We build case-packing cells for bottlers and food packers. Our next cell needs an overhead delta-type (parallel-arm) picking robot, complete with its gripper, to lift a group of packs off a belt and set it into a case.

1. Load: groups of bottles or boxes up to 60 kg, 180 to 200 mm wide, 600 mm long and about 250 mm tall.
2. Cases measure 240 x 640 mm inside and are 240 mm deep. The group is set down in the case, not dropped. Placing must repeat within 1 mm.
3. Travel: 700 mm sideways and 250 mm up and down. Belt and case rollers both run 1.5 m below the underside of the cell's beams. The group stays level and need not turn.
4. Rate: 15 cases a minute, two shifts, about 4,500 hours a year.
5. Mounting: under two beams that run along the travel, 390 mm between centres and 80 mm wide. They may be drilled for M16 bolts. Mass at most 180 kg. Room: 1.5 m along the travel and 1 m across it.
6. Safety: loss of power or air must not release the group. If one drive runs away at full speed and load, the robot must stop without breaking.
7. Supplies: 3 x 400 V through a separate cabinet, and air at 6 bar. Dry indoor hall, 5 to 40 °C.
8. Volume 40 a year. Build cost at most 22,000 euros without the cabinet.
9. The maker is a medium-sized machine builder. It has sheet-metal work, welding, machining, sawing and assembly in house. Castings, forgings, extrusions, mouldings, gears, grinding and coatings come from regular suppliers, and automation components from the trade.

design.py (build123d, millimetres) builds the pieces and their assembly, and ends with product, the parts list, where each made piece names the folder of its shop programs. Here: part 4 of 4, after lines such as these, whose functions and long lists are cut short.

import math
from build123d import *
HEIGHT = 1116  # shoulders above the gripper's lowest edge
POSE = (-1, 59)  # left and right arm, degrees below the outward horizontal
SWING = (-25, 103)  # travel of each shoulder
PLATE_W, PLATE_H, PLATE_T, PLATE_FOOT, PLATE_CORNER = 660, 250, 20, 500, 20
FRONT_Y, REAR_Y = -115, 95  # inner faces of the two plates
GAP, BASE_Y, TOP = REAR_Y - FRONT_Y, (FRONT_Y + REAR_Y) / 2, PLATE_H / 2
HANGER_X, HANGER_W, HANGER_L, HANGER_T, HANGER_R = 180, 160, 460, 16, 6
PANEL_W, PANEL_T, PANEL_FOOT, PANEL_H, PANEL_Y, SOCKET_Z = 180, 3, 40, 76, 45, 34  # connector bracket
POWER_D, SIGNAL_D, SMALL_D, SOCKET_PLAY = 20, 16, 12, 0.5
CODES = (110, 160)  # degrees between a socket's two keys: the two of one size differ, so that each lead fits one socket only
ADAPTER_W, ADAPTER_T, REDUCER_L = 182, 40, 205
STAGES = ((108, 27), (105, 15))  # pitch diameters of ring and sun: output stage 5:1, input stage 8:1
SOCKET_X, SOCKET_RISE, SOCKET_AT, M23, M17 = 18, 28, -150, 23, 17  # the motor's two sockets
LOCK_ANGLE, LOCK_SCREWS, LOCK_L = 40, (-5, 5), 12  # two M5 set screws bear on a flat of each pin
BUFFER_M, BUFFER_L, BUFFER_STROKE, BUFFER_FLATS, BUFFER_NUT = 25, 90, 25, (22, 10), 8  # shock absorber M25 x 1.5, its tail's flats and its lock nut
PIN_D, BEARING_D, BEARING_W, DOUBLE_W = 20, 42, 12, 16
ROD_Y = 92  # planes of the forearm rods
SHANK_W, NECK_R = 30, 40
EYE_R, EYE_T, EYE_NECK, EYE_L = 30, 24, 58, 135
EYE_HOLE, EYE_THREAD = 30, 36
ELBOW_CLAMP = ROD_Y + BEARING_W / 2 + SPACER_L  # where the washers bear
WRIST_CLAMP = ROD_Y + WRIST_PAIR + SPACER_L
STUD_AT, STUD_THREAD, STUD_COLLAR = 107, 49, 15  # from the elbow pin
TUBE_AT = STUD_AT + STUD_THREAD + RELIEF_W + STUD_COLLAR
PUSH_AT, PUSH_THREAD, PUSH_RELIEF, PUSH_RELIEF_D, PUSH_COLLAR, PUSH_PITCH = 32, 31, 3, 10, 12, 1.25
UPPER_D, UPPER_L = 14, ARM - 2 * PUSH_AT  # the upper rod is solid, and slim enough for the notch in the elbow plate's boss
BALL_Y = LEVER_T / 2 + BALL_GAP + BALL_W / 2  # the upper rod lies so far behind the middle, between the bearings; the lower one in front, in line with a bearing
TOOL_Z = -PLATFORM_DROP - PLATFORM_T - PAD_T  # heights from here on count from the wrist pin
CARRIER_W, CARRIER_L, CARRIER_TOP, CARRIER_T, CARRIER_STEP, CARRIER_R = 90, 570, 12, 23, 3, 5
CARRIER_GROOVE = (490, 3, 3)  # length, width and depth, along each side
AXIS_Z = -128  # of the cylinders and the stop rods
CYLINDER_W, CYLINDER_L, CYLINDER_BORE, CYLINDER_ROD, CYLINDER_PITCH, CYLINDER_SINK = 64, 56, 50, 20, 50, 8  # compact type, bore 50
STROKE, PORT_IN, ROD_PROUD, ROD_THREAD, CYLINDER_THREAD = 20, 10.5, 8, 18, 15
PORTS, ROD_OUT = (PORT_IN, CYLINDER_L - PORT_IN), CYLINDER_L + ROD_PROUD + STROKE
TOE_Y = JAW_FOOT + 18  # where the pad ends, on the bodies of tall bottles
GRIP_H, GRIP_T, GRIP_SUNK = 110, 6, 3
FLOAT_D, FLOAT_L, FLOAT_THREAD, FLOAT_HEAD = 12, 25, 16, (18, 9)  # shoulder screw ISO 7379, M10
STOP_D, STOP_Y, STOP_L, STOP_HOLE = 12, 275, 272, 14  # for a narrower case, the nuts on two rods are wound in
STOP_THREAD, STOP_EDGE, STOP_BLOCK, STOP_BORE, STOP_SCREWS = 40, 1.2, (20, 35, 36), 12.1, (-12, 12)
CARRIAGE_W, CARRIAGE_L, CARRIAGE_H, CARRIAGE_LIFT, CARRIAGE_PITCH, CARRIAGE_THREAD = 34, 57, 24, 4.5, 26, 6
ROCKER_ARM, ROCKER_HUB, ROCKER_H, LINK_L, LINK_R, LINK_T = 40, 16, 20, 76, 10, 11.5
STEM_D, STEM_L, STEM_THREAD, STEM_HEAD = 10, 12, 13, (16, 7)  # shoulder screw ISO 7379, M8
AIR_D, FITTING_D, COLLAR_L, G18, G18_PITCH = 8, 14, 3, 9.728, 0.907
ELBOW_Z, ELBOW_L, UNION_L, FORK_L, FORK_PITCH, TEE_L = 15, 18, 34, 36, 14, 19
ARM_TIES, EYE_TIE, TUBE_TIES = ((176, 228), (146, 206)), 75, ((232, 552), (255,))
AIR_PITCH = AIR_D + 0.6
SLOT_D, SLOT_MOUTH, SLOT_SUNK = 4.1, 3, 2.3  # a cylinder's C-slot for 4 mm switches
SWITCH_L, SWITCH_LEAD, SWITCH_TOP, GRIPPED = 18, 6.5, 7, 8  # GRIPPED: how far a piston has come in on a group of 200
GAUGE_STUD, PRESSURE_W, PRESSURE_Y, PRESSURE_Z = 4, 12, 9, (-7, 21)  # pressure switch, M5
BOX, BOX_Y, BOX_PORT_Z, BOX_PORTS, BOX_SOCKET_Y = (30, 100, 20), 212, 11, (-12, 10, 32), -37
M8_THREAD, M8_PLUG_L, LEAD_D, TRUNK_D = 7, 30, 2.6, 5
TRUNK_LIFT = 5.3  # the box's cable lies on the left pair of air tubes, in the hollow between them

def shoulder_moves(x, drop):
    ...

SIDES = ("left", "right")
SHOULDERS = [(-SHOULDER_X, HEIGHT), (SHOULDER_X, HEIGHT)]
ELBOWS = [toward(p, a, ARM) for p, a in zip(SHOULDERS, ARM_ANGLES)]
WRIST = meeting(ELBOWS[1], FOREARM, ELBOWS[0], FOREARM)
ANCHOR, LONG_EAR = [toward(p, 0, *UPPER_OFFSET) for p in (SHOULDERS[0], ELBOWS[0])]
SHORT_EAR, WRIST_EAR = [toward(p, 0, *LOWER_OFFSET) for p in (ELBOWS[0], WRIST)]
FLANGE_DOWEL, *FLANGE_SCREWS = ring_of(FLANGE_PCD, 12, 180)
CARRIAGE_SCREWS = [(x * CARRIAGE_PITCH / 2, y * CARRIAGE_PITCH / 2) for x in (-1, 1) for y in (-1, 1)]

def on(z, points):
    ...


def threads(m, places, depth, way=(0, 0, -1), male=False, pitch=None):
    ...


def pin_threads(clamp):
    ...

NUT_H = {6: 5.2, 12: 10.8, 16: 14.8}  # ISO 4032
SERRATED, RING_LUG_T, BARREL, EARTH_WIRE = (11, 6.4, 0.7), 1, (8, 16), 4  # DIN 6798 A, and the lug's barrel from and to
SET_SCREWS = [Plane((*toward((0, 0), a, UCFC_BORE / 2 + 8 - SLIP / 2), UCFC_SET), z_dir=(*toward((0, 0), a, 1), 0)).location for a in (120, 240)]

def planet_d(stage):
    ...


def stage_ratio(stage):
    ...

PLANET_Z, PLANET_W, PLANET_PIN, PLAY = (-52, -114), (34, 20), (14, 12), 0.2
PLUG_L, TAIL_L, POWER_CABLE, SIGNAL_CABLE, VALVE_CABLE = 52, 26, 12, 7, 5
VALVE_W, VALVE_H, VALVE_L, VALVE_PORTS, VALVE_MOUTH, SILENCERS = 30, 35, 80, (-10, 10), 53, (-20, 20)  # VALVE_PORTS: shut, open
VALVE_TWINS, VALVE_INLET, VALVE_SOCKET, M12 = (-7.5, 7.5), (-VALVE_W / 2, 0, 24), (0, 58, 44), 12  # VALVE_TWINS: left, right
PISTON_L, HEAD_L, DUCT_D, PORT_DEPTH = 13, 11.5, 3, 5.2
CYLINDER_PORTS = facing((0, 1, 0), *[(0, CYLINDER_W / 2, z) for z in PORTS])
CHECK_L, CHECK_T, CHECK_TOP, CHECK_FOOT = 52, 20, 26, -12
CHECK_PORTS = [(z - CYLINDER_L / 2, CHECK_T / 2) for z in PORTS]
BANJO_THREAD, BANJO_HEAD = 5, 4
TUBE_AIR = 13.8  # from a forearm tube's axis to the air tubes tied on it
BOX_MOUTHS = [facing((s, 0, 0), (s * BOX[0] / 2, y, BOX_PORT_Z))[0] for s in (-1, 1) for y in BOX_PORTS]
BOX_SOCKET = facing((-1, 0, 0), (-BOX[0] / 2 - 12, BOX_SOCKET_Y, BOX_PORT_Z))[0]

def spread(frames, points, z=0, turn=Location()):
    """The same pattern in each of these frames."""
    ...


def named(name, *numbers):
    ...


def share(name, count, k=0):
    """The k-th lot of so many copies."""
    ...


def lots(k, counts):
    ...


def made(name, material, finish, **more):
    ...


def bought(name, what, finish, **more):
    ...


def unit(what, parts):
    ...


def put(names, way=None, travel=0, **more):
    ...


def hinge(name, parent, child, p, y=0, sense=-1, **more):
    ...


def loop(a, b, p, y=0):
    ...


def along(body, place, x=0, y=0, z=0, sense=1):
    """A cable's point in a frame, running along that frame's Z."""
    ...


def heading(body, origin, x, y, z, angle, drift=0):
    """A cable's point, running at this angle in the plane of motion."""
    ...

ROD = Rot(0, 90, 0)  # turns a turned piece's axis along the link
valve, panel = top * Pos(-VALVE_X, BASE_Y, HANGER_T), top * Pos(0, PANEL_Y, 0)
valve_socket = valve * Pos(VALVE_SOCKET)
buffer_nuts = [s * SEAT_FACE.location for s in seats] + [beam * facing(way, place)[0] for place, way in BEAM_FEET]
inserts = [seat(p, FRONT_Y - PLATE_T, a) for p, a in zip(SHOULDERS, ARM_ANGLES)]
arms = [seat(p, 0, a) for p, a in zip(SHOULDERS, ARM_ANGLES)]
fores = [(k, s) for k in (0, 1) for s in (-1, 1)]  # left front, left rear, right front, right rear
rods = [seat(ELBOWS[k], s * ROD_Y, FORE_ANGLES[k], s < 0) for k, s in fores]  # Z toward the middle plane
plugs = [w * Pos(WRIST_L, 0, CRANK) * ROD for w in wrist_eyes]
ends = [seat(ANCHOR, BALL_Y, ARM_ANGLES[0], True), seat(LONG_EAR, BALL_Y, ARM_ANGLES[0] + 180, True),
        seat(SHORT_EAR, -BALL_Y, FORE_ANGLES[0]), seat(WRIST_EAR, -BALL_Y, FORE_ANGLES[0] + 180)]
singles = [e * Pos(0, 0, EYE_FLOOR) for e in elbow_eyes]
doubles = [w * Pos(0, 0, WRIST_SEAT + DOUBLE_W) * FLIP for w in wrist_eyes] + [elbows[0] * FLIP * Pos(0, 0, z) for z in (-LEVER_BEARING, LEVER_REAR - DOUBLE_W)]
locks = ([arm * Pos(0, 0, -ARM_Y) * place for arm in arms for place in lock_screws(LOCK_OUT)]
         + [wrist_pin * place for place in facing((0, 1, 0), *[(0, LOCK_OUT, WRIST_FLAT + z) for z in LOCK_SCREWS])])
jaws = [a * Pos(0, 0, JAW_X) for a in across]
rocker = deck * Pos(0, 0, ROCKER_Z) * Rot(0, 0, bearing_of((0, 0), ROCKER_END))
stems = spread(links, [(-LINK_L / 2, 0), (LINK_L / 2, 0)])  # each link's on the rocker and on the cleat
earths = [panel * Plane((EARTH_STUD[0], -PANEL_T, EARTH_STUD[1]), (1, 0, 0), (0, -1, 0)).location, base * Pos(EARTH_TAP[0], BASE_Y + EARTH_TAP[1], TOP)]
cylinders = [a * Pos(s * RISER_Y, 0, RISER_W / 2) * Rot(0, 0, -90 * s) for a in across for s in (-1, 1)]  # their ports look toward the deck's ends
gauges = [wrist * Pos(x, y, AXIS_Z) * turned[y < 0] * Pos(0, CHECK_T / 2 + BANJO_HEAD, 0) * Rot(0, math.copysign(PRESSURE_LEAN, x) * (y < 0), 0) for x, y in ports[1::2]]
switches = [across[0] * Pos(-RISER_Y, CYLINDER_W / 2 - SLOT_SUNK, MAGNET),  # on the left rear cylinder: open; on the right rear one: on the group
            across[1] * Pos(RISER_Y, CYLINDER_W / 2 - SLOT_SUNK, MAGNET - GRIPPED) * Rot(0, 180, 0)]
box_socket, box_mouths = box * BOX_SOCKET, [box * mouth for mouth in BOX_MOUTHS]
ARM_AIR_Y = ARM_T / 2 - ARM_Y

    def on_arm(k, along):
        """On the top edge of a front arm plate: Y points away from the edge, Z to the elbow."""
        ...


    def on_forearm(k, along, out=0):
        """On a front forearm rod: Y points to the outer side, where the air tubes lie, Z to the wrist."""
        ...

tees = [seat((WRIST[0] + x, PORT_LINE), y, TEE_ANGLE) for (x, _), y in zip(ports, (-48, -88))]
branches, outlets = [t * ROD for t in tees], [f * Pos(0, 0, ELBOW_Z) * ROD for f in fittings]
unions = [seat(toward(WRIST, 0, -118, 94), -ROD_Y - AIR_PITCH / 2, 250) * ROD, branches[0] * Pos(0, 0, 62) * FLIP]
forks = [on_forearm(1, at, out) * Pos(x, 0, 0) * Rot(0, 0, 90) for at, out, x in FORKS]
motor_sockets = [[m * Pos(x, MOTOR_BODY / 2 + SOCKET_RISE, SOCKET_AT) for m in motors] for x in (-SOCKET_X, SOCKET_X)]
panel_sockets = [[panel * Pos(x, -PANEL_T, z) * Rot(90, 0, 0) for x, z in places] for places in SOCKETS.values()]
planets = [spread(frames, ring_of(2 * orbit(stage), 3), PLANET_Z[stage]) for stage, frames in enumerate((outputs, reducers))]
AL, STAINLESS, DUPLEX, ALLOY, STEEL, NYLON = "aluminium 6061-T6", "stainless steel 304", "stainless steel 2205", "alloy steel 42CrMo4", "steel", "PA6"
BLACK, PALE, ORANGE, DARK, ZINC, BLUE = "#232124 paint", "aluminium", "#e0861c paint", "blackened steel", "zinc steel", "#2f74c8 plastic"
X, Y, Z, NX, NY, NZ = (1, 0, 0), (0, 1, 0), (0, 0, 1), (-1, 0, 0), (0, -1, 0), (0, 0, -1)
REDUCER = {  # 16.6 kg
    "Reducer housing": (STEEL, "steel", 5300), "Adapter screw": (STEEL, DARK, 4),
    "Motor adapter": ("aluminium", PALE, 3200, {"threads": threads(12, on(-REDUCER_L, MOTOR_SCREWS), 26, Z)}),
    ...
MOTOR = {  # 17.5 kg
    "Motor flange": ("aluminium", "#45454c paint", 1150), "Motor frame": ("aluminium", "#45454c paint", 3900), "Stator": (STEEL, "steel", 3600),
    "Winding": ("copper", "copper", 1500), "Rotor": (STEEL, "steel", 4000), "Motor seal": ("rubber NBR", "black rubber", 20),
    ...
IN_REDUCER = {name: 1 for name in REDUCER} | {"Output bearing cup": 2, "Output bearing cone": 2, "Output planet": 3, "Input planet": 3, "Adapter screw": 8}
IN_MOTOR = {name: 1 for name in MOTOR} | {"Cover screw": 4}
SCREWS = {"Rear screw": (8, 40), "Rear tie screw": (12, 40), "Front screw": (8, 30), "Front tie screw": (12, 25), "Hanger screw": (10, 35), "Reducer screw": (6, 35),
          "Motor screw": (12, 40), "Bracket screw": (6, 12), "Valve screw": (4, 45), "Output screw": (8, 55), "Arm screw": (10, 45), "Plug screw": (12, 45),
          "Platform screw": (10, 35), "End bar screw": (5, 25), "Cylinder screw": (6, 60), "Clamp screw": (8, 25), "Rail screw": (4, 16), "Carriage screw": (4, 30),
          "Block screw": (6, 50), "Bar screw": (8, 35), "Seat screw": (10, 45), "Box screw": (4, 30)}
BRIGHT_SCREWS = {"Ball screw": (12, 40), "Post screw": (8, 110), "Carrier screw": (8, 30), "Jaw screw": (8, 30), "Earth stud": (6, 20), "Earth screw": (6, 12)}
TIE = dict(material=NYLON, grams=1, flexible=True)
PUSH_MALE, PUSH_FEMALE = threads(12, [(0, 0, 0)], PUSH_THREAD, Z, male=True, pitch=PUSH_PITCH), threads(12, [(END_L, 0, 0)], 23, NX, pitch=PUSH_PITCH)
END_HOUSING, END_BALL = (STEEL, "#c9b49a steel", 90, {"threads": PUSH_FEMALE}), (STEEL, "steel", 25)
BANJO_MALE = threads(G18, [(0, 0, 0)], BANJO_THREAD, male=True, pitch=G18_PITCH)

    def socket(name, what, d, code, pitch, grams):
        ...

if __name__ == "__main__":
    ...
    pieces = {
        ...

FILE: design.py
        **made("Shoulder shaft", ALLOY, ZINC), **made("Arm plate", AL, ORANGE),
        **made("Elbow pin", ALLOY, ZINC, threads=pin_threads(ELBOW_CLAMP)), **made("Wrist pin", ALLOY, ZINC, threads=pin_threads(WRIST_CLAMP)),
        **made("Short sleeve", AL, PALE), **made("Long sleeve", AL, PALE),
        **made("Bearing spacer", STAINLESS, "stainless steel"), **made("Wrist spacer", STAINLESS, "stainless steel"),
        **made("Inner spacer", STAINLESS, "stainless steel"), **made("Ball spacer", ALLOY, ZINC),
        **made("Elbow eye", AL, PALE, threads=threads(16, [(EYE_L, 0, EYE_T / 2)], EYE_THREAD, NX)), **made("Wrist eye", AL, PALE),
        **made("Forearm stud", DUPLEX, "stainless steel", threads=threads(16, [(0, 0, 0)], STUD_THREAD, Z, male=True)),
        **made("Rod stud", STAINLESS, "stainless steel", threads=PUSH_MALE),
        **made("Left hand stud", STAINLESS, "stainless steel", threads=PUSH_MALE),
        **made("Upper rod", STAINLESS, "stainless steel", threads=PUSH_MALE + threads(12, [(0, 0, UPPER_L)], PUSH_THREAD, male=True, pitch=PUSH_PITCH)),
        **made("Short plug", DUPLEX, "stainless steel"), **made("Long plug", DUPLEX, "stainless steel"),
        **made("Left tube", DUPLEX, "stainless steel"), **made("Right tube", DUPLEX, "stainless steel"),
        **made("Lower tube", STAINLESS, "stainless steel"),
        **made("Elbow plate", AL, PALE), **made("Wrist bracket", AL, PALE), **made("Platform", AL, ORANGE),
        **made("Carrier", AL, PALE), **made("Post", AL, PALE), **made("Riser", AL, PALE), **made("Deck", AL, PALE),
        **made("End bar", AL, ORANGE), **made("End sheet", STAINLESS, "stainless steel"), **made("Jaw plate", AL, PALE), **made("Jaw arm", AL, PALE),
        **made("Grip pad", "foam", "black rubber"), **made("Stop block", AL, PALE),
        **made("Stop rod", STAINLESS, "stainless steel", threads=[t for s in (-1, 1) for t in threads(STOP_D, [(0, 0, s * STOP_L / 2)], STOP_THREAD, (0, 0, -s), male=True)]),
        **made("Rocker", AL, PALE), **made("Rocker pin", ALLOY, ZINC), **made("Jaw link", AL, PALE), **made("Cleat", AL, PALE),
        **unit("planetary reducer, size 140, flange output with 11 x M8 on 80, 40:1, 460 Nm rated, 1380 Nm peak, 3 arcmin", REDUCER),
        **unit("AC servo motor, 180 frame, 400 V 2 kW, 9.55 Nm at 2000 rpm, 28.6 Nm peak, with 24 V 25 Nm brake, 17-bit multi-turn absolute encoder and PTC thermal protector", MOTOR),
        **unit("flange bearing unit UCFC208", {
            "Bearing housing": ("cast iron", BLACK, 1300), "Grease nipple": (STEEL, ZINC, 3), "Insert outer ring": (STEEL, "steel", 190), "Insert seal": (STEEL, "black rubber", 150),
            "Insert inner ring": (STEEL, "steel", 350, {"threads": [t for s in SET_SCREWS for t in threads(8, [(s * Pos(0, 0, -1.5)).position], 6.5, -s.z_axis.direction)]})}),
        **unit("rod end SI12T/K, M12x1.25 female", {"Rod end": END_HOUSING, "Rod end ball": END_BALL}),
        **unit("rod end SIL12T/K, M12x1.25 female, left hand", {"Left hand rod end": END_HOUSING, "Left hand ball": END_BALL}),
        **bought("Left hand nut", "hexagon nut M12x1.25, left hand", ZINC, material=STEEL, grams=16, threads=threads(12, [(0, 0, 0)], NUT_H[12], Z, pitch=PUSH_PITCH)),
        **unit("compact air cylinder, bore 50, stroke 20, 6 bar, magnetic piston, with double pilot-operated check valve, vent button and gauge port", {
            "Cylinder": ("aluminium", PALE, 350, {"threads": threads(G18, [p.position for p in CYLINDER_PORTS], PORT_DEPTH, NY, pitch=G18_PITCH)}),
            "Banjo bolt": ("brass", "nickel", 15, {"threads": BANJO_MALE}),
            "Gauge bolt": ("brass", "nickel", 15, {"threads": BANJO_MALE + threads(5, [(0, 0, CHECK_T + BANJO_HEAD)], GAUGE_STUD + 2)}),
            "Piston rod": (STEEL, "chrome", 170, {"threads": threads(10, [(0, 0, ROD_OUT)], ROD_THREAD)}),
            "Check valve": ("aluminium", BLACK, 85, {"threads": threads(G18, on(CHECK_TOP, CHECK_PORTS), PORT_DEPTH, pitch=G18_PITCH)})}),
        **unit("linear guide, size 15 low profile, rail 140 long with two carriages, C 7.8 kN, C0 16 kN", {
            "Rail": (STEEL, "steel", 175), "Carriage": (STEEL, "steel", 150, {"threads": threads(4, on(CARRIAGE_H, CARRIAGE_SCREWS), CARRIAGE_THREAD)})}),
        **unit("double-row angular contact ball bearing 3004-2RS, 20x42x16", {"Double inner ring": (STEEL, "steel", 35), "Double outer ring": (STEEL, DARK, 55)}),
        **unit("push-in elbow, G1/8 for 8 mm tube", {
            "Fitting stem": ("brass", "brass", 9, {"threads": threads(G18, [(0, 0, 0)], 4.5, male=True, pitch=G18_PITCH)}),
            "Fitting elbow": (NYLON, "black plastic", 6), "Elbow collar": (NYLON, BLUE, 1)}),
        **unit("push-in Y fitting for 8 mm tube", {"Y fitting": (NYLON, "black plastic", 12), "Y collar": (NYLON, BLUE, 1)}),
        **bought("Adapter plug", "sealing plug for a 15 mm hole", "black plastic", material="LDPE", grams=1),
        **bought("Union", "push-in union for 8 mm tube", "black plastic", material=NYLON, grams=9),
        **bought("Tee", "push-in tee for 8 mm tube", "black plastic", material=NYLON, grams=12),
        **bought("Valve", "5/3 double solenoid valve, centre exhausted, no manual override, 24 V 3 W, with 8 mm push-in outlets, pressure switch, throttles, silencers "
                 "and DN 7.2 coupling plug", "#b9bcc0 paint", material="aluminium", grams=450, threads=threads(M12, [VALVE_SOCKET], 12, male=True, pitch=1)),
        **bought("Valve plug", "M12 plug, 5 poles, 60 V 4 A", "black plastic", material=NYLON, grams=20, threads=threads(M12, [(0, 0, 0)], 9, pitch=1)),
        **bought("Box plug", "M12 plug, 8 poles, 30 V 2 A", "black plastic", material=NYLON, grams=20, threads=threads(M12, [(0, 0, 0)], 9, pitch=1)),
        **bought("Sensor box", "passive distributor box, 6 x M8 with 3 poles, M12 with 8 poles, 24 V", "#b9bcc0 plastic", material=NYLON, grams=80,
                 threads=threads(M12, [BOX_SOCKET.position], 12, X, male=True, pitch=1)
                 + [t for m in BOX_MOUTHS for t in threads(8, [m.position], M8_THREAD + 2, -m.z_axis.direction, pitch=1)]),
        **bought("Sensor plug", "M8 plug, 3 poles, 60 V 3 A", "#b9bcc0 plastic", material="TPU", grams=6, threads=threads(8, [(0, 0, 0)], M8_THREAD, male=True, pitch=1)),
        **bought("Pressure switch", "miniature pressure switch, M5, 1 to 10 bar, set to 4.5, 24 V PNP, with a 3-core lead", "black plastic", material=NYLON, grams=12,
                 threads=threads(5, [(0, 0, 0)], GAUGE_STUD, NY, male=True)),
        **bought("Piston switch", "magnetic cylinder switch for a 4 mm C-slot, 24 V PNP, with a 3-core lead", "black plastic", material=NYLON, grams=2,
                 threads=threads(2, [(0, SLOT_SUNK + 0.2, SWITCH_LEAD)], SLOT_SUNK + SLOT_D / 2, NY, pitch=0.4)),
        **unit("hydraulic shock absorber M25x1.5, self-compensating, stroke 25, 230 J, 10 kN at most, with a fixed stop and a guided plunger for 6 deg of side load", {
            "Buffer": (STEEL, DARK, 240, {"threads": threads(BUFFER_M, [(0, 0, 0)], BUFFER_L, Z, male=True)}), "Buffer plunger": (STEEL, DARK, 40)}),
        **bought("Buffer nut", "lock nut M25x1.5, 32 across flats", DARK, material=STEEL, grams=22, threads=threads(BUFFER_M, [(0, 0, 0)], BUFFER_NUT, Z)),
        **bought("Power plug", "M23 motor power plug, 6 poles, 630 V 28 A", "nickel", material="zinc", grams=110, threads=threads(M23, [(0, 0, 0)], 9, pitch=1)),
        **bought("Encoder plug", "M17 encoder plug, 12 poles", "nickel", material="zinc", grams=50, threads=threads(M17, [(0, 0, 0)], 9, pitch=1)),
        **socket("Power socket", "6 poles, 630 V 28 A", POWER_D, CODES[0], 1.5, 70), **socket("Right power socket", "6 poles, 630 V 28 A", POWER_D, CODES[1], 1.5, 70),
        **socket("Signal socket", "12 poles, 60 V 3 A", SIGNAL_D, CODES[0], 1.5, 40), **socket("Right signal socket", "12 poles, 60 V 3 A", SIGNAL_D, CODES[1], 1.5, 40),
        **socket("Valve socket", "5 poles, 60 V 4 A", SMALL_D, CODES[0], 1, 22), **socket("Gripper socket", "8 poles, 30 V 2 A", SMALL_D, CODES[1], 1, 22),
        **bought("Power socket nut", "ISO4035 M20x1.5", ZINC), **bought("Signal socket nut", "ISO4035 M16x1.5", ZINC), **bought("Small socket nut", "ISO4035 M12x1", ZINC),
        **{name: {"bought": f"ISO4762 M{m}x{length}", "finish": finish} for group, finish in ((SCREWS, DARK), (BRIGHT_SCREWS, ZINC)) for name, (m, length) in group.items()},
        **bought("Sheet screw", "ISO7380 M6x12", "stainless steel"), **bought("Deck screw", "ISO10642 M8x25", DARK),
        **bought("Lock screw", f"ISO4026 M5x{LOCK_L}", DARK), **bought("Rod set screw", "ISO4026 M6x10", DARK), **bought("Switch screw", "ISO4026 M2x4", DARK),
        **bought("Arm washer", "hardened washer DIN 6340 10.5 x 28 x 4", DARK, material=STEEL, grams=16),
        **bought("Reducer washer", "ISO7089 M6", DARK), **bought("Reducer nut", "ISO4032 M6", DARK),  # 300 HV, and class 12
        **bought("Set screw", "ISO4026 M8x8", DARK),  # comes with the flange bearing, and has a fine thread there
        **bought("Cell bolt", "ISO4017 M16x40", ZINC, hosted=True), **bought("Cell washer", "ISO7089 M16", ZINC),
        **bought("Bearing bolt", "ISO4017 M12x35", ZINC), **bought("Bearing washer", "ISO7089 M12", ZINC),
        **bought("Pin nut", "ISO7040 M16", DARK), **bought("Pin washer", "ISO7089 M16", DARK), **bought("Forearm nut", "ISO4032 M16", "stainless steel"),
        **bought("Rod nut", "ISO4032 M12x1.25", ZINC), **bought("Link washer", "ISO7089 M8", ZINC), **bought("Cleat screw", "ISO7380 M6x20", "stainless steel"),
        **bought("Stop nut", "flange lock nut ISO 7043 M12", ZINC, material=STEEL, grams=24, threads=threads(12, [(0, 0, 0)], 13, Z)),
        **bought("Piston screw", "shoulder screw ISO 7379 12x25, M10", ZINC, material=STEEL, grams=45, threads=threads(10, [(0, 0, 0)], FLOAT_THREAD, male=True)),
        **bought("Piston washer", "spherical washer and seat DIN 6319 C 13 and D 14.2", ZINC, material=STEEL, grams=19),
        **bought("Rocker bush", "PTFE-lined flanged bush ISO 3547 20x23x21.5", "bronze", material="bronze", grams=21),
        **bought("Link screw", "shoulder screw ISO 7379 10x12, M8", DARK, material=STEEL, grams=22, threads=threads(8, [(0, 0, 0)], STEM_THREAD, male=True)),
        **bought("Link bush", "PTFE-lined wrapped bush ISO 3547 10x12x10", "bronze", material="bronze", grams=3),
        **bought("Earth nut", "ISO4032 M6", ZINC),
        **bought("Earth washer", "serrated lock washer DIN 6798 A 6.4", ZINC, material="spring steel", grams=0.4),
        **bought("Earth lug", "ring terminal DIN 46234 M6, 6 mm2", "nickel", material="copper", grams=2),
        **bought("Web dowel", "ISO2338 8x24", DARK), **bought("Anchor dowel", "ISO2338 8x24", "steel"), **bought("Platform dowel", "ISO2338 8x24", "steel"),
        **bought("Flange dowel", "ISO2338 8x45", "steel"), **bought("Arm dowel", "ISO2338 8x24", "steel"), **bought("Bar dowel", "ISO2338 10x24", "steel"),
        **bought("Pivot inner ring", "BEARING 6004", "steel"), **bought("Pivot outer ring", "BEARING 6004", DARK),
        **bought("Circlip", "circlip DIN 472 42x1.75", DARK, material="spring steel", grams=6, flexible=True),
        **bought("Arm tie", "cable tie 3.6 x 150", "white plastic", **TIE), **bought("Eye tie", "cable tie 3.6 x 140", "white plastic", **TIE),
        **bought("Tube tie", "cable tie 3.6 x 100", "white plastic", **TIE), **bought("Fork tie", "cable tie 3.6 x 200", "black plastic", **TIE),
        **bought("Left arm tie", "cable tie 3.6 x 150", "white plastic", **TIE), **bought("Left eye tie", "cable tie 3.6 x 150", "white plastic", **TIE),
        **bought("Left tube tie", "cable tie 3.6 x 120", "white plastic", **TIE),
    }

    FORES = [f"{SIDES[k]} {'front' if s < 0 else 'rear'} forearm" for k, s in fores]
    fore_tubes, fore_plugs = share("Left tube", 2) + share("Right tube", 2), share("Short plug", 2) + share("Long plug", 2)
    rod_shanks = (["Upper rod-1"], ["Lower tube-1", "Rod stud-1", "Left hand stud-1"])
    ROD_ENDS = (("Rod nut", "Rod end", "Rod end ball"), ("Left hand nut", "Left hand rod end", "Left hand ball"))
    JAW = {"Jaw plate": 1, "Grip pad": 1, "Jaw arm": 2, "Jaw screw": 8, "Carriage": 4, "Carriage screw": 16, "Piston rod": 2, "Piston washer": 2, "Piston screw": 2,
           "Cleat": 1, "Cleat screw": 2}
    bodies = {"base": []}
    for k, side in enumerate(SIDES):
        bodies[f"{side} arm"] = lots(k, {
            "Shoulder shaft": 1, "Arm plate": 2, "Flange dowel": 1, "Arm dowel": 1, "Lock screw": 2, "Output screw": 11, "Arm washer": 6, "Arm screw": 6, "Output carrier": 1,
            "Output bearing cone": 2, "Insert inner ring": 1, "Set screw": 2, "Elbow pin": 1, "Bearing spacer": 4, "Pin washer": 2, "Pin nut": 2, "Pivot inner ring": 2})
        bodies[f"{side} middle carrier"] = share("Middle carrier", 1, k)
        bodies[f"{side} rotor"] = lots(k, dict.fromkeys(("Rotor", "Motor front inner ring", "Motor rear inner ring", "Brake disc", "Encoder disc", "Input shaft", "Input inner ring", "Clamp screw"), 1))
        bodies[f"{side} jaw"] = lots(k, JAW) + [f"Link screw-{2 * k + 2}", f"Link washer-{2 * k + 2}"]
        bodies[f"{side} link"] = [f"Jaw link-{k + 1}"] + share("Link bush", 2, k)
        bodies[("upper rod", "lower rod")[k]] = [f"{name}-{k + 1}" for end in ROD_ENDS for name in end[:2]] + rod_shanks[k]
    for n, body in enumerate(FORES):
        bodies[body] = (lots(n, dict.fromkeys(("Elbow eye", "Forearm stud", "Forearm nut", "Wrist eye", "Plug screw", "Pivot outer ring", "Double outer ring"), 1))
                        + [fore_tubes[n], fore_plugs[n]] + named("Circlip", n + 1, n + 5))
    bodies["left arm"] += ["Short sleeve-1", "Inner spacer-1", "Bearing spacer-13"] + named("Double inner ring", 5, 6) + share("Left arm tie", 2)
    bodies["right arm"] += ["Long sleeve-1"] + share("Arm tie", 2)
    bodies[FORES[0]] += ["Left eye tie-1", "Left tube tie-1", "Left tube tie-2", "Union-1"]
    bodies[FORES[2]] += ["Eye tie-1", "Tube tie-1", "Fork tie-1"] + lots(0, {"Y fitting": 2, "Y collar": 6})
    bodies["rocker"] = ["Rocker-1", "Rocker bush-1"] + named("Link screw", 1, 3) + named("Link washer", 1, 3)
    BALL = ("Ball spacer", "Ball screw")
    bodies["elbow plate"] = ["Elbow plate-1", "Circlip-9", "Left hand ball-1", "Rod end ball-2"] + named("Double outer ring", 5, 6) + [c for name in BALL for c in named(name, 2, 3)]
    bodies["platform"] = (
        lots(0, {"Wrist bracket": 1, "Wrist pin": 1, "Wrist spacer": 2, "Platform": 1, "Platform dowel": 4, "Platform screw": 8, "Carrier": 1, "Post": 4, "Post screw": 4,
                 "Riser": 2, "Carrier screw": 4, "Deck screw": 4, "Deck": 1, "End bar": 2, "End bar screw": 4, "End sheet": 2, "Sheet screw": 6, "Rail": 4, "Rail screw": 12,
                 "Stop block": 2, "Block screw": 4, "Stop rod": 2, "Rod set screw": 2, "Stop nut": 4, "Rocker pin": 1, "Double inner ring": 4,
                 "Cylinder": 4, "Check valve": 4, "Banjo bolt": 4, "Gauge bolt": 4, "Cylinder screw": 16, "Fitting stem": 8, "Fitting elbow": 8, "Elbow collar": 8, "Tee": 2,
                 "Pressure switch": 4, "Piston switch": 2, "Switch screw": 2, "Sensor box": 1, "Box screw": 2, "Sensor plug": 6, "Box plug": 1})
        + share("Bearing spacer", 4, 2) + lots(2, {"Pin washer": 2, "Pin nut": 2, "Lock screw": 2}) + [f"{name}-4" for name in BALL] + ["Left hand ball-2", "Union-2"])

    RATIO = stage_ratio(0) * stage_ratio(1)
    MOTOR_NM, MOTOR_PEAK, MOTOR_RPM, EFFICIENCY, BAR, PAYLOAD = 9.55, 28.6, 2000, 0.94, 6, 60
    JAW_FORCE = round(2 * BAR / 10 * math.pi / 4 * (CYLINDER_BORE**2 - CYLINDER_ROD**2), -1) - 10  # two cylinders pull each jaw in
    joints, couples, drives, stops = [], [], [], []
    for k, side in enumerate(SIDES):
        sense, n, gear_y = (-1, 1)[k], k + 1, REAR_Y + PLATE_T
        joints += [hinge(f"{side} shoulder", "base", f"{side} arm", SHOULDERS[k], 0, sense, range=[limit - POSE[k] for limit in SWING]),
                   hinge(f"{side} middle carrier", "base", f"{side} middle carrier", SHOULDERS[k], gear_y + 88, sense),
                   hinge(f"{side} rotor", "base", f"{side} rotor", SHOULDERS[k], gear_y + REDUCER_L, sense),
                   {"name": f"{side} jaw", "type": "slide", "on": "platform", "moves": f"{side} jaw", "at": list(jaws[k].position), "axis": [-sense, 0, 0], "range": [0, STROKE]}]
        couples += [{"follows": f"{side} middle carrier", "drive": f"{side} shoulder", "ratio": stage_ratio(0), "between": [f"Middle carrier-{n}", f"Output carrier-{n}"], "unit": True},
                    {"follows": f"{side} rotor", "drive": f"{side} middle carrier", "ratio": stage_ratio(1), "between": [f"Input shaft-{n}", f"Middle carrier-{n}"], "unit": True}]
        for stage, (planet, carrier, body, joint) in enumerate((("Output planet", "Output carrier", "arm", "shoulder"), ("Input planet", "Middle carrier", "middle carrier", "middle carrier"))):
            for i in range(3):
                name, copy, at = f"{side} {planet.lower()} {i + 1}", f"{planet}-{3 * k + i + 1}", (planets[stage][3 * k + i] * Pos(0, 0, PLANET_W[stage] / 2)).position
                bodies[name] = [copy]
                joints.append(hinge(name, f"{side} {body}", name, (at.X, at.Z), at.Y, sense))
                couples.append({"follows": name, "drive": f"{side} {joint}", "ratio": -STAGES[stage][0] / planet_d(stage), "between": [copy, f"{carrier}-{n}"], "unit": True})
        drives += [{"joint": f"{side} shoulder", "by": [f"Stator-{n}", f"Rotor-{n}"], "rated": round(MOTOR_NM * RATIO * EFFICIENCY), "peak": round(MOTOR_PEAK * RATIO * EFFICIENCY),
                    "speed": MOTOR_RPM * 6 / RATIO, "brake": True}]
        stops += [{"joint": f"{side} jaw", "at": at, "between": [f"Piston rod-{2 * n}", f"Cylinder-{2 * n}"]} for at in (0, STROKE)]
    joints += [hinge(body.replace("forearm", "elbow"), f"{SIDES[k]} arm", body, ELBOWS[k], s * ROD_Y) for body, (k, s) in zip(FORES, fores)]
    wrist_y = [(s * Pos(0, 0, DOUBLE_W / 2)).position.Y for s in doubles[:4]]
    joints += [hinge("wrist", FORES[0], "platform", WRIST, wrist_y[0]), hinge("elbow plate", "left arm", "elbow plate", ELBOWS[0]),
               hinge("upper rod", "base", "upper rod", ANCHOR, BALL_Y), hinge("lower rod", "elbow plate", "lower rod", SHORT_EAR, -BALL_Y)]
    loops = [loop(body, "platform", WRIST, y) for body, y in zip(FORES[1:], wrist_y[1:])]
    loops += [loop("upper rod", "elbow plate", LONG_EAR, BALL_Y), loop("lower rod", "platform", WRIST_EAR, -BALL_Y)]
    stem_axes = [{"at": list((s * Pos(0, 0, LINK_T / 2)).position), "axis": [0, 0, 1]} for s in [rocker] + stems]
    joints.append({"name": "rocker", "type": "hinge", "on": "platform", "moves": "rocker", **stem_axes[0]})
    for k, side in enumerate(SIDES):
        joints.append({"name": f"{side} link", "type": "hinge", "on": "rocker", "moves": f"{side} link", **stem_axes[2 * k + 1]})
        loops.append({"between": [f"{side} link", f"{side} jaw"], **stem_axes[2 * k + 2]})
    drives.append({"joint": "left jaw", "by": ["Cylinder-2", "Piston rod-2"], "rated": JAW_FORCE, "peak": JAW_FORCE, "speed": 150})

    # The rods are TIG welded all round, the duplex forearms with 2209 filler. The reducer's slit hub clamps the motor shaft. Each dowel is pressed into a P7 hole, and pushes into an H7 hole opposite;
    # the second dowel of the buffer bar, of the anchor, of the wrist bracket and of the carrier pushes into a slot.
    joins = [[t, e, "weld"] for n, t in enumerate(fore_tubes) for e in (f"Forearm stud-{n + 1}", fore_plugs[n])]
    joins += [["Lower tube-1", end, "weld"] for end in rod_shanks[1][1:]]
    joins += [[f"Rotor-{n}", f"Input shaft-{n}", "clamp"] for n in (1, 2)] + [[f"Grip pad-{n}", f"Jaw plate-{n}", "glue"] for n in (1, 2)]

    PRESSED = {"Web dowel": share("Web", 2) * 2, "Anchor dowel": ["Anchor-1"] * 2, "Flange dowel": share("Shoulder shaft", 2), "Arm dowel": share("Shoulder shaft", 2),
               "Platform dowel": ["Wrist bracket-1"] * 2 + ["Carrier-1"] * 2, "Bar dowel": ["Buffer bar-1"] * 2, "Rocker bush": ["Rocker-1"], "Rocker pin": ["Deck-1"],
               "Link bush": named("Jaw link", 1, 1, 2, 2), "Adapter plug": share("Motor adapter", 2), "Fitting elbow": share("Fitting stem", 8)}
    joins += [[f"{name}-{n + 1}", host, "press"] for name, hosts in PRESSED.items() for n, host in enumerate(hosts)]
    TIED = {"Left arm tie": ["Arm plate-2"] * 2, "Arm tie": ["Arm plate-4"] * 2, "Left eye tie": ["Elbow eye-1"], "Eye tie": ["Elbow eye-3"],
            "Left tube tie": ["Left tube-1"] * 2, "Tube tie": ["Right tube-1"]}
    joins += [[f"{name}-{n + 1}", host, "tie"] for name, hosts in TIED.items() for n, host in enumerate(hosts)]
    joins += [["Fork tie-1", copy, "tie"] for copy in ["Right tube-1"] + share("Y fitting", 2)]

    def aim(place, sense=1):
        return tuple(place.z_axis.direction * sense)

    def bearing(kind, n, clip=None):
        """A bearing goes into its seat, and then its circlip."""
        way = aim({"Pivot": singles, "Double": doubles}[kind][n - 1])
        return [put([f"{kind} outer ring-{n}", f"{kind} inner ring-{n}"], way, 90)] + [put([f"Circlip-{clip}"], way, 15)] * bool(clip)

    def buffer(n):
        """A buffer is screwed in from its nut's side, set and locked."""
        way = aim(buffer_nuts[n - 1])
        return [put([f"Buffer-{n}", f"Buffer plunger-{n}"], way, 85), put([f"Buffer nut-{n}"], way, 60)]

    def locked(*numbers):
        return put(named("Lock screw", *numbers), aim(locks[numbers[0] - 1]), 25)

    order = [
        *[{"group": f"web {n}", "steps": [put([f"Web-{n}"]), put([f"Web dowel-{n}"], Y, 20), put([f"Web dowel-{n + 2}"], NY, 20)]} for n in (1, 2)],
        put(["Rear plate-1"]), put(["@web 1"], NY, 30), put(["@web 2"], NY, 30), put(lots(0, {"Roof": 1, "Tie bar": 2}), NY, 30),
        put(lots(0, {"Rear screw": 9, "Rear tie screw": 2}), Y, 50),
        {"group": "lower stops", "steps": [put(["Buffer bar-1"]), put(share("Bar dowel", 2), Y, 20), *buffer(3), *buffer(4)]},
        put(["@lower stops"], NY, 30), put(share("Bar screw", 2), Y, 40),
        *[put(lots(k, IN_REDUCER), Y, 60) for k in (0, 1)], put(share("Reducer washer", 24), NY, 45), put(share("Reducer screw", 24), NY, 45),
        *[put(share("Reducer nut", 6, k), path=[[0, 25, 0], [0, 0, z]]) for k, z in enumerate((130, -130) * 2)],
        *[{"group": f"{side} spool", "steps": [put([f"Shoulder shaft-{k + 1}"]), put([f"Flange dowel-{k + 1}"], Y, 50), put([f"Arm dowel-{k + 1}"], NY, 30),
                                               put([f"Arm plate-{2 * k + 1}"], Y, 45)]} for k, side in enumerate(SIDES)],
        *[put([f"@{side} spool"], NY, 30) for side in SIDES],
        *[put([f"Output screw-{n + 1}"], path=[[0, -58, 0], list(place.position - arms[n // len(FLANGE_SCREWS)].position)]) for n, place in enumerate(spread(arms, FLANGE_SCREWS))],
        # Sleeves and elbow plate are threaded onto the standing pins; the front arm plates then go onto pins and shafts together
        put(share("Elbow pin", 2), NY, 85), locked(1, 2), locked(3, 4), put(["Bearing spacer-13", "Long sleeve-1"], NY, 195),
        {"group": "elbow plate", "steps": [put(["Elbow plate-1"]), *bearing("Double", 5), put(["Inner spacer-1"], Y, 75), *bearing("Double", 6, 9)]},
        put(["@elbow plate"], NY, 190), put(["Short sleeve-1"], NY, 110), put(named("Arm plate", 2, 4), NY, 140),
    ]
    for k, name in enumerate(("upper rod", "lower rod")):
        ways = [aim(ends[2 * k + i] * ROD, -1) for i in (0, 1)]
        steps = [put(rod_shanks[k][:1]), *[put([end], way, 40) for end, way in zip(rod_shanks[k][1:], ways)]]
        for part in (slice(0, 1), slice(1, 3)):
            steps += [put([f"{p}-{k + 1}" for p in end[part]], way, 40) for end, way in zip(ROD_ENDS, ways)]
        order.append({"group": name, "steps": steps})
    order += [
        put(["Ball spacer-3"], NY, 10), put(["@lower rod"], NY, 12), put(["Ball screw-3"], NY, 45),
        put(["Ball spacer-4"], Y, 10), put(["Wrist bracket-1"], Y, 60), put(["Ball screw-4"], NY, 45), put(["Wrist pin-1"], NY, 210), locked(5, 6),
        put(named("Bearing spacer", 1, 5) + ["Wrist spacer-1"], NY, 100), put(named("Bearing spacer", 3, 7) + ["Wrist spacer-2"], Y, 100),
    ]
    # Each forearm is set on the same two-pin jig, 800 between centres: its jam nut and its plug screw are tightened there, with both eyes on the pins
    for n in (2, 3, 0, 1):
        up, out = aim(rods[n] * ROD, -1), (NY, Y)[n % 2]
        order += [{"group": f"{FORES[n]} top", "steps": [put([f"Elbow eye-{n + 1}"]), *bearing("Pivot", n + 1, n + 1)]},
                  {"group": f"{FORES[n]} foot", "steps": [put([f"Wrist eye-{n + 1}"]), *bearing("Double", n + 1, n + 5)]},
                  {"group": FORES[n], "steps": [put([fore_tubes[n]]), put([f"Forearm stud-{n + 1}"], up, 30), put([fore_plugs[n]], aim(plugs[n], -1), 30),
                                                put([f"Forearm nut-{n + 1}"], up, 50), put([f"@{FORES[n]} top"], up, 40),
                                                put([f"@{FORES[n]} foot"], aim(plugs[n], -1), 20), put([f"Plug screw-{n + 1}"], aim(plugs[n], -1), 55)]},
                  put([f"@{FORES[n]}"], out, 100)]
        order += [put([f"Bearing spacer-{2 * n + 5}"], out, 80)] * (n > 1)
    for out, first in ((NY, 1), (Y, 2)):
        order += [put(named("Bearing spacer", 2 * first, 2 * first + 4, 2 * first + 8), out, 40), put(named("Pin washer", first, first + 2, first + 4), out, 30),
                  put(named("Pin nut", first, first + 2, first + 4), out, 30)]
    order += [
        put(share("Arm washer", 12), NY, 50), put(share("Arm screw", 12), NY, 50),
        put(["Front plate-1"], NY, 80), put(lots(0, {"Front screw": 9, "Front tie screw": 2}), NY, 45), put(share("Seat ring", 2), NY, 60),
        *[put(lots(k, dict.fromkeys(("Bearing housing", "Grease nipple", "Insert outer ring", "Insert seal", "Insert inner ring"), 1)), NY, 60) for k in (0, 1)],
        put(share("Bearing washer", 8), NY, 20), put(share("Bearing bolt", 8), NY, 50),
        *[put([f"Set screw-{2 * k + i + 1}"], aim(inserts[k] * s), 12) for k in (0, 1) for i, s in enumerate(SET_SCREWS)],
        {"group": "left hanger", "steps": [put(["Anchor-1"]), put(share("Anchor dowel", 2), Z, 20), put(["Hanger-1"], Z, 20), put(named("Hanger screw", 13, 14), Z, 50)]},
        put(["@left hanger"], Z, 70), put(["Hanger-2"], Z, 20), put(share("Hanger screw", 12), Z, 50),
        put(named("Ball spacer", 1, 2), Y, 10), put(["@upper rod"], Y, 20), put(named("Ball screw", 1, 2), Y, 45),
        *[{"group": f"{side} upper stop", "steps": [put([f"Buffer seat-{k + 1}"]), *buffer(k + 1)]} for k, side in enumerate(SIDES)],
        *[put([f"@{side} upper stop"], Z, 60) for side in SIDES], put(share("Seat screw", 4), Z, 50), put(share("Cell washer", 8), NZ, 8), put(share("Cell bolt", 8), NZ, 45),
    ]
    gripper = [put(["Deck-1"]), put(share("Rail", 4), Z, 20), put(share("Rail screw", 12), Z, 25)]
    for k, out in enumerate((NX, X)):
        gripper += [put(named("Carriage", 4 * k + n, 4 * k + n + 2), out, 60 * n) for n in (2, 1)]
    gripper += [put(share("Jaw arm", 4), Z, 30), put(share("Carriage screw", 32), Z, 35), put(share("Riser", 2), Z, 20), put(share("Deck screw", 4), NZ, 30)]
    for k, out in enumerate((NX, X)):
        gripper += [*[put(lots(n, {"Cylinder": 1, "Piston rod": 1, "Check valve": 1, "Banjo bolt": 1, "Gauge bolt": 1}), out, 65) for n in (2 * k, 2 * k + 1)],
                    put(share("Cylinder screw", 8, k), out, 75), put([f"Piston switch-{k + 1}"], out, 45), put([f"Switch screw-{k + 1}"], Z, 10)]
    gripper += [put(named("Pressure switch", n, n + 2), out, 10) for n, out in ((1, NY), (2, Y))]
    gripper += [put(lots(i, dict.fromkeys(("Fitting stem", "Fitting elbow", "Elbow collar"), 1)), Z, 20) for i in range(8)]
    gripper += [put(share("Stop block", 2), Z, 20), put(share("Block screw", 4), Z, 55), put(share("Stop rod", 2), X, 160), put(share("Rod set screw", 2), Z, 15)]
    for k, (out, inward) in enumerate(((NX, X), (X, NX))):
        gripper += [{"group": f"{SIDES[k]} jaw", "steps": [put([f"Jaw plate-{k + 1}"]), put(lots(k, {"Grip pad": 1, "Cleat": 1}), inward, 20), put(share("Cleat screw", 2, k), out, 25)]},
                    put([f"@{SIDES[k]} jaw"], out, 40), put(lots(k, {"Jaw screw": 8, "Piston washer": 2, "Stop nut": 2}), out, 30), put(share("Piston screw", 2, k), out, 40)]
    gripper += [{"group": "rocker", "steps": [put(["Rocker-1"]), put(["Rocker bush-1"], NZ, 25)]}, put(["@rocker"], Z, 40), put(["Rocker pin-1"], Z, 45)]
    for k, side in enumerate(SIDES):
        gripper += [{"group": f"{side} link", "steps": [put([f"Jaw link-{k + 1}"]), put(share("Link bush", 2, k), Z, 15)]},
                    put(share("Link washer", 2, k), Z, 40), put([f"@{side} link"], Z, 40), put(share("Link screw", 2, k), Z, 40)]
    gripper += [put(share("End bar", 2), Z, 60), put(share("End bar screw", 4), NZ, 30),
                *[put(names, out, 20) for k, out in enumerate((NY, Y)) for names in ([f"End sheet-{k + 1}"], share("Sheet screw", 3, k))],
                put(share("Post", 4), Z, 20), put(["Carrier-1"], Z, 20), put(share("Post screw", 4), Z, 115), put(share("Carrier screw", 4), Z, 40), put(named("Platform dowel", 3, 4), Z, 20),
                put(["Sensor box-1"], Z, 20), put(share("Box screw", 2), Z, 35), *[put(share("Sensor plug", 3, k), out, 15) for k, out in enumerate((NX, X))]]
    order += [put(named("Platform dowel", 1, 2), NZ, 20), put(["Platform-1"], NZ, 30), put(share("Platform screw", 4), NZ, 50),
              {"group": "gripper", "steps": gripper}, put(["@gripper"], NZ, 30),
              *[put(named("Platform screw", n, n + 2), path=[[0, 0, 50], [0, y, 0]]) for n, y in ((5, -40), (6, 40))],
              *[put(lots(k, IN_MOTOR), Y, 90) for k in (0, 1)], put(share("Motor screw", 8), Y, 45),
              put(share("Clamp screw", 2), NZ, 115), put(share("Adapter plug", 2), NZ, 12),
              put(["Valve-1"], Z, 20), put(share("Valve screw", 2), Z, 50), put(["Connector bracket-1"], Z, 20), put(share("Bracket screw", 2), Z, 20),
              put([f"{name} socket-1" for name in ("Power", "Right power", "Signal", "Right signal", "Valve", "Gripper")], NY, 35),
              put(lots(0, {"Power socket nut": 2, "Signal socket nut": 2, "Small socket nut": 2}), Y, 30),
              put(["Earth stud-1"], Y, 25), *[put([copy], NY, 20) for copy in ("Earth washer-1", "Earth lug-1", "Earth nut-1", "Earth nut-2")],
              *[put([copy], Z, 20) for copy in ("Earth washer-2", "Earth lug-2", "Earth screw-1")],
              put(["Valve plug-1"], Z, 15), put(["Box plug-1"], NX, 15), put(lots(0, {"Power plug": 2, "Encoder plug": 2}), NY, 15), put(share("Tee", 2), NX, 90),
              put(share("Union", 2), NX, 60), *[put(lots(k, {"Y fitting": 1, "Y collar": 3}), (NY, Y)[k], 30) for k in (0, 1)],
              put(lots(0, {name: len(hosts) for name, hosts in TIED.items()}) + ["Fork tie-1"], in_place="tied")]

    # Supplies, all from the cabinet, which has their breakers and fuses, through the six sockets of the connector bracket, no two of which take the same plug, and the valve's coupling plug:
    #   3 x 400 V from each servo drive, 6 A rated and 18 A peak: 4 x 2.5 mm2, with the motor's earth, in the 12 mm power cable to that motor.
    #   24 V 1.2 A for each brake, switched by its drive's brake output: 2 x 1 mm2 in the same cable.
    #   5 V 0.2 A, the data pair of each encoder, 3.6 V from the drive's battery for its count of turns, and the motor's PTC: the screened 7 mm cable to the feedback input.
    #   24 V 0.3 A for the valve's two coils, from the controller's outputs through the safety relay, and its pressure switch to an input: the 5 mm cable with a 5-pole M12 plug.
    #   24 V 0.1 A for the gripper's six switches, and their signals to six inputs: the 8-core 5 mm cable, made for flexing, along the left air tubes to the sensor box.
    #   The controller lifts only on "on the group" with 4.5 bar behind all four check valves, and leaves a case only on "open". These switches stay live
    #   through a stop: if one drops out under a hanging load, the horn sounds and the cell's doors stay locked.
    #   The cabinet's earth lead goes between the two nuts of the earth stud; a 6 mm2 jumper takes it on to a bare spot of the roof.
    #   The cell's stop buttons and door switches work a safety relay in the cabinet. It cuts the valve's coils at once and starts a category 1 stop (SS1):
    #   both drives ramp down at 6 m/s2, the most that a loaded path is given, and after 0.5 s it takes their torque off and drops both brakes.
    #   The 24 V is buffered, so that a mains failure ramps down too; only a failed drive drops the brakes in motion.
    #   Air at 6 bar comes through the cabinet's lockable shut-off and its dump valve, which the safety relay also opens, to the one valve for all four cylinders.
    #   With its coils off, that valve vents every tube. The check valves on the cylinders then keep the grip, as they do if a tube bursts, until their buttons are pressed.
    def lead(d, finish, *through):
        return {"d": d, "finish": finish, "through": list(through)}

    def air(*through):
        return lead(AIR_D, "#eeeaec plastic", *through)

    GREY = "#d4d4d2 rubber"
    DIP = SOCKET_Z - HANGER_T / 2  # the motors' cables pass under the cell's rear beam
    cables = [lead(d, finish, along("base", motor_sockets[kind][k], z=PLUG_L - 10), along("base", motor_sockets[kind][k], z=PLUG_L + 10),
                   *[along("base", panel_sockets[kind][k], y=y, z=z - TAIL_L) for y, z in ((-DIP, -165), (-DIP, -77), (0, 0), (0, 10))])
              for kind, (d, finish) in enumerate(((POWER_CABLE, "#d9701a rubber"), (SIGNAL_CABLE, "#2f7d3a rubber"))) for k in (0, 1)]
    TOP_OF = (0, HEIGHT)
    cables.append(lead(VALVE_CABLE, "black rubber", *[along("base", panel_sockets[2][0], z=z - TAIL_L, sense=-1) for z in (10, -5)],
                       heading("base", TOP_OF, -15, 101, 200, 115), heading("base", TOP_OF, -95, 70, 290, 180, -0.4),
                       *[along("base", valve_socket, z=PLUG_L + z, sense=-1) for z in (8, -10)]))
    lugs = [e * Pos(BARREL[1], 0, SERRATED[2] + 3) * ROD for e in earths]
    cables.append(lead(EARTH_WIRE, "#a9c42c rubber", along("base", lugs[0], z=-5), along("base", lugs[0], z=2),
                       heading("base", TOP_OF, 114, 8, TOP + 55, 255, -2), heading("base", TOP_OF, 92, -45, TOP + 17, 226, -0.4),
                       along("base", lugs[1], z=2, sense=-1), along("base", lugs[1], z=-5, sense=-1)))
    for j, e in enumerate((-1, 1)):  # the line that shuts the jaws, to all four rod ends; then the line that opens them
        dy, lift = e * AIR_PITCH / 2, AIR_D / 2 + 0.4
        runs = []
        for k, side in enumerate(SIDES):
            arm, fore, flip = f"{side} arm", FORES[2 * k], (-1, 1)[k]
            runs.append([[along("base", valve, VALVE_TWINS[k], VALVE_PORTS[j], VALVE_MOUTH + z) for z in (-12, 5)],
                         [along(arm, on_arm(k, at), flip * dy, lift) for at in ARM_TIES[k]],
                         [along(fore, on_forearm(k, EYE_TIE, SHANK_W / 2 + lift), flip * dy), along(fore, on_forearm(k, TUBE_AT - 15, SHANK_W / 2 + lift), flip * dy),
                          *[along(fore, on_forearm(k, at, TUBE_AIR), flip * dy) for at in TUBE_TIES[k]]]])
        outlet, arm, fore = runs[0]
        left = [*outlet, heading("base", TOP_OF, -265, -35 + 2 * dy, 335, 180, -0.3), heading("base", TOP_OF, -329, ARM_AIR_Y + dy, 130, 270), *arm,
                heading("left arm", ELBOWS[0], 4, -84 + dy, 90, 180, -0.2), heading(FORES[0], ELBOWS[0], -37, -ROD_Y + dy, 20, 272), *fore]
        outlet, arm, fore = runs[1]
        right = [*outlet, heading("base", TOP_OF, 20, -25 + 2 * dy, 375, 8), heading("base", TOP_OF, 420, -50 + 2 * dy, 405, 0, -0.2), heading("base", TOP_OF, 505, -85 + dy, 275, 240),
                 heading("base", TOP_OF, 352, ARM_AIR_Y + dy, 0, 245), *arm,
                 heading("right arm", ELBOWS[1], 85, -74 + dy, 132, -4), heading("right arm", ELBOWS[1], 162, -82 + dy, 56, 265), heading(FORES[2], ELBOWS[1], 48, -ROD_Y + dy, -42, 196), *fore]
        mouth = UNION_L / 2 - 12
        if j == 0:
            cables += [air(*left, along(FORES[0], unions[0], z=-UNION_L / 2 - COLLAR_L - 4), along(FORES[0], unions[0], z=-mouth)),
                       air(along(FORES[0], unions[0], z=mouth), along(FORES[0], unions[0], z=UNION_L / 2 + COLLAR_L + 2), heading("platform", WRIST, -134, -145, -4, 275),
                           along("platform", branches[1], z=TEE_L + 3, sense=-1), along("platform", branches[1], z=TEE_L - 10, sense=-1))]
        else:
            cables += [air(*left, heading(FORES[0], WRIST, -101, 5, 120, 255, 0.4), heading("platform", WRIST, -121, -20, 22, 275, -0.9),
                           along("platform", unions[1], z=-UNION_L / 2 - COLLAR_L), along("platform", unions[1], z=-mouth)),
                       air(along("platform", unions[1], z=mouth), along("platform", branches[0], z=TEE_L - 10, sense=-1))]
        cables.append(air(*right, along(FORES[2], forks[j], z=-COLLAR_L - 4), along(FORES[2], forks[j], z=12)))
        for end, sense in ((0, 1), (1, -1)):  # to the front cylinder and to the rear one
            into = [along("platform", outlets[2 * end + j], z=z, sense=-1) for z in (ELBOW_L + COLLAR_L + 2, ELBOW_L - 10)]
            cables.append(air(along("platform", tees[j], z=sense * (TEE_L - 10), sense=sense), *into))
            into = [along("platform", outlets[5 + 2 * end - j], z=z, sense=-1) for z in (ELBOW_L + COLLAR_L + 2, ELBOW_L - 10)]
            x, y = -sense * FORK_PITCH / 2, -30 + 2 * dy  # the loops bow toward the middle, which gives the wrist its slack
            over_arms = [["platform", [WRIST[0] + 96 - 2 * dy, 70, WRIST[1] - 85], [-0.3, 1, 0]]] * end  # the rear pair runs level, clear above the jaws' arms
            cables.append(air(along(FORES[2], forks[j], x, z=FORK_L - 12), along(FORES[2], forks[j], x, z=FORK_L + 110),
                              heading("platform", WRIST, 141 + 10 * end, y, 16, 266, 0.2), heading("platform", WRIST, 124 + 12 * end, y + 12 * end - 6, -58 - 6 * end, (220, 228)[end], end - 0.5),
                              *over_arms, *into))

    on_tubes = AIR_D / 2 + 0.4 + TRUNK_LIFT
    cables.append(lead(TRUNK_D, GREY, *[along("base", panel_sockets[2][1], z=z - TAIL_L, sense=-1) for z in (10, -3)],
                       heading("base", TOP_OF, -95, 104, 205, 150), heading("base", TOP_OF, -205, 45, 320, 140, -0.7), heading("base", TOP_OF, -275, -25, 348, 190, -0.6),
                       heading("base", TOP_OF, -335, ARM_AIR_Y, 130, 270), *[along("left arm", on_arm(0, at), 0, on_tubes) for at in ARM_TIES[0]],
                       heading("left arm", ELBOWS[0], 4, -84, 98, 180, -0.2), heading(FORES[0], ELBOWS[0], -44, -ROD_Y, 20, 272),
                       *[along(FORES[0], on_forearm(0, at, SHANK_W / 2 + on_tubes)) for at in (EYE_TIE, TUBE_AT - 15)],
                       *[along(FORES[0], on_forearm(0, at, TUBE_AIR + TRUNK_LIFT)) for at in TUBE_TIES[0]],
                       heading(FORES[0], WRIST, -112, -25, 122, 255, 0.6), heading("platform", WRIST, -130, 60, 0, 270, 1.4),
                       ["platform", [WRIST[0] - 122, 140, WRIST[1] + TOOL_Z + BOX_PORT_Z], [0.2, 1, 0]], *[along("platform", box_socket, z=PLUG_L + z, sense=-1) for z in (5, -10)]))

    def on_gripper(x, y, z, *way):
        return ["platform", [WRIST[0] + x, y, WRIST[1] + z], list(way)]

    IN_GROOVE, PLUGGED = (CARRIER_W / 2 - CARRIER_STEP - CARRIER_GROOVE[2] / 2, TOOL_Z - CARRIER_TOP - CARRIER_GROOVE[1] / 2), (BOX[0] / 2 + M8_PLUG_L + 14, TOOL_Z - 1)
    for k, s in enumerate((-1, 1)):  # the front pressure switch's lead is pressed into the carrier's groove; then the piston switch's and the rear pressure switch's
        front, rear = [[along("platform", gauge, 0, PRESSURE_Y, PRESSURE_Z[1] + z) for z in (-6, 3)] for gauge in gauges[2 * k:2 * k + 2]]
        front += [on_gripper(s * 45, -252, -86, 0, 0.1, 1), on_gripper(s * 45, -228, IN_GROOVE[1], -s * 0.1, 1, 0), *[on_gripper(s * IN_GROOVE[0], y, IN_GROOVE[1], 0, 1, 0) for y in (-195, 135)],
                  on_gripper(s * PLUGGED[0], 186, IN_GROOVE[1], 0, 1, 0)]
        piston = [along("platform", switches[k] * Rot(-90, 0, 0), 0, SWITCH_LEAD, SWITCH_TOP + z) for z in (-3, 2)] + [on_gripper(s * PLUGGED[0], 206, -73, 0, 1, 0)]
        for run, mouth, y in zip((front, piston, rear), box_mouths[3 * k:], BOX_PORTS):
            cables.append(lead(LEAD_D, GREY, *run, on_gripper(s * PLUGGED[0], BOX_Y + y, PLUGGED[1], *Z), *[along("platform", mouth, z=M8_PLUG_L + z, sense=-1) for z in (2, -8)]))

    PICK, SET_DOWN, LIFTED, CARRIED = 340, 745, 645, 550

    def visit(x, drop, seconds):
        return {"move": shoulder_moves(x, drop), "seconds": seconds}

    def grip(stroke):
        return {"move": {"left jaw": stroke}, "seconds": 0.4}

    product = {
        "name": "Two-axis parallel case-packing robot",
        "yearly": 40,
        "part_of": "case-packing cell",
        "stands": False,
        "mounted": share("Hanger", 2) + share("Cell bolt", 8),
        "pieces": pieces, "bodies": bodies, "joins": joins, "joints": joints, "loops": loops, "couples": couples, "stops": stops, "drives": drives,
        "tools": [{"on": "Deck-1", "at": [WRIST[0], 0, WRIST[1] + AXIS_Z + TOE_Y + GRIP_H / 2], "payload_kg": PAYLOAD}],
        "cables": cables, "order": order,
        "show": [visit(-PICK, LIFTED, 0.4), visit(-PICK, SET_DOWN, 0.5), grip(STROKE), visit(-PICK, LIFTED, 0.5), visit(0, CARRIED, 0.6), visit(PICK, LIFTED, 0.6),
                 visit(PICK, SET_DOWN, 0.5), grip(0), visit(PICK, LIFTED, 0.5), visit(0, CARRIED, 0.6), {"move": {"left shoulder": 0, "right shoulder": 0}, "seconds": 0.7}],
        "carries": [{"on": share("Grip pad", 2), "newtons": round(PAYLOAD * 9.81)}],
        "spec": {"grams": 115000 + 19000,
                 "volts": 400, "watts": 4000,
                 "loads": [{"joint": f"{side} shoulder", "newton_metres": 620} for side in SIDES] + [{"in": "Cylinder-1", "bar": BAR}],
                 "flows": [{"of": "air", "bar": BAR, "in": list((outlets[0] * Pos(0, 0, ELBOW_L)).position), "out": list((cylinders[1] * Pos(0, 0, 15)).position), "bore": 2.5}]},
    }
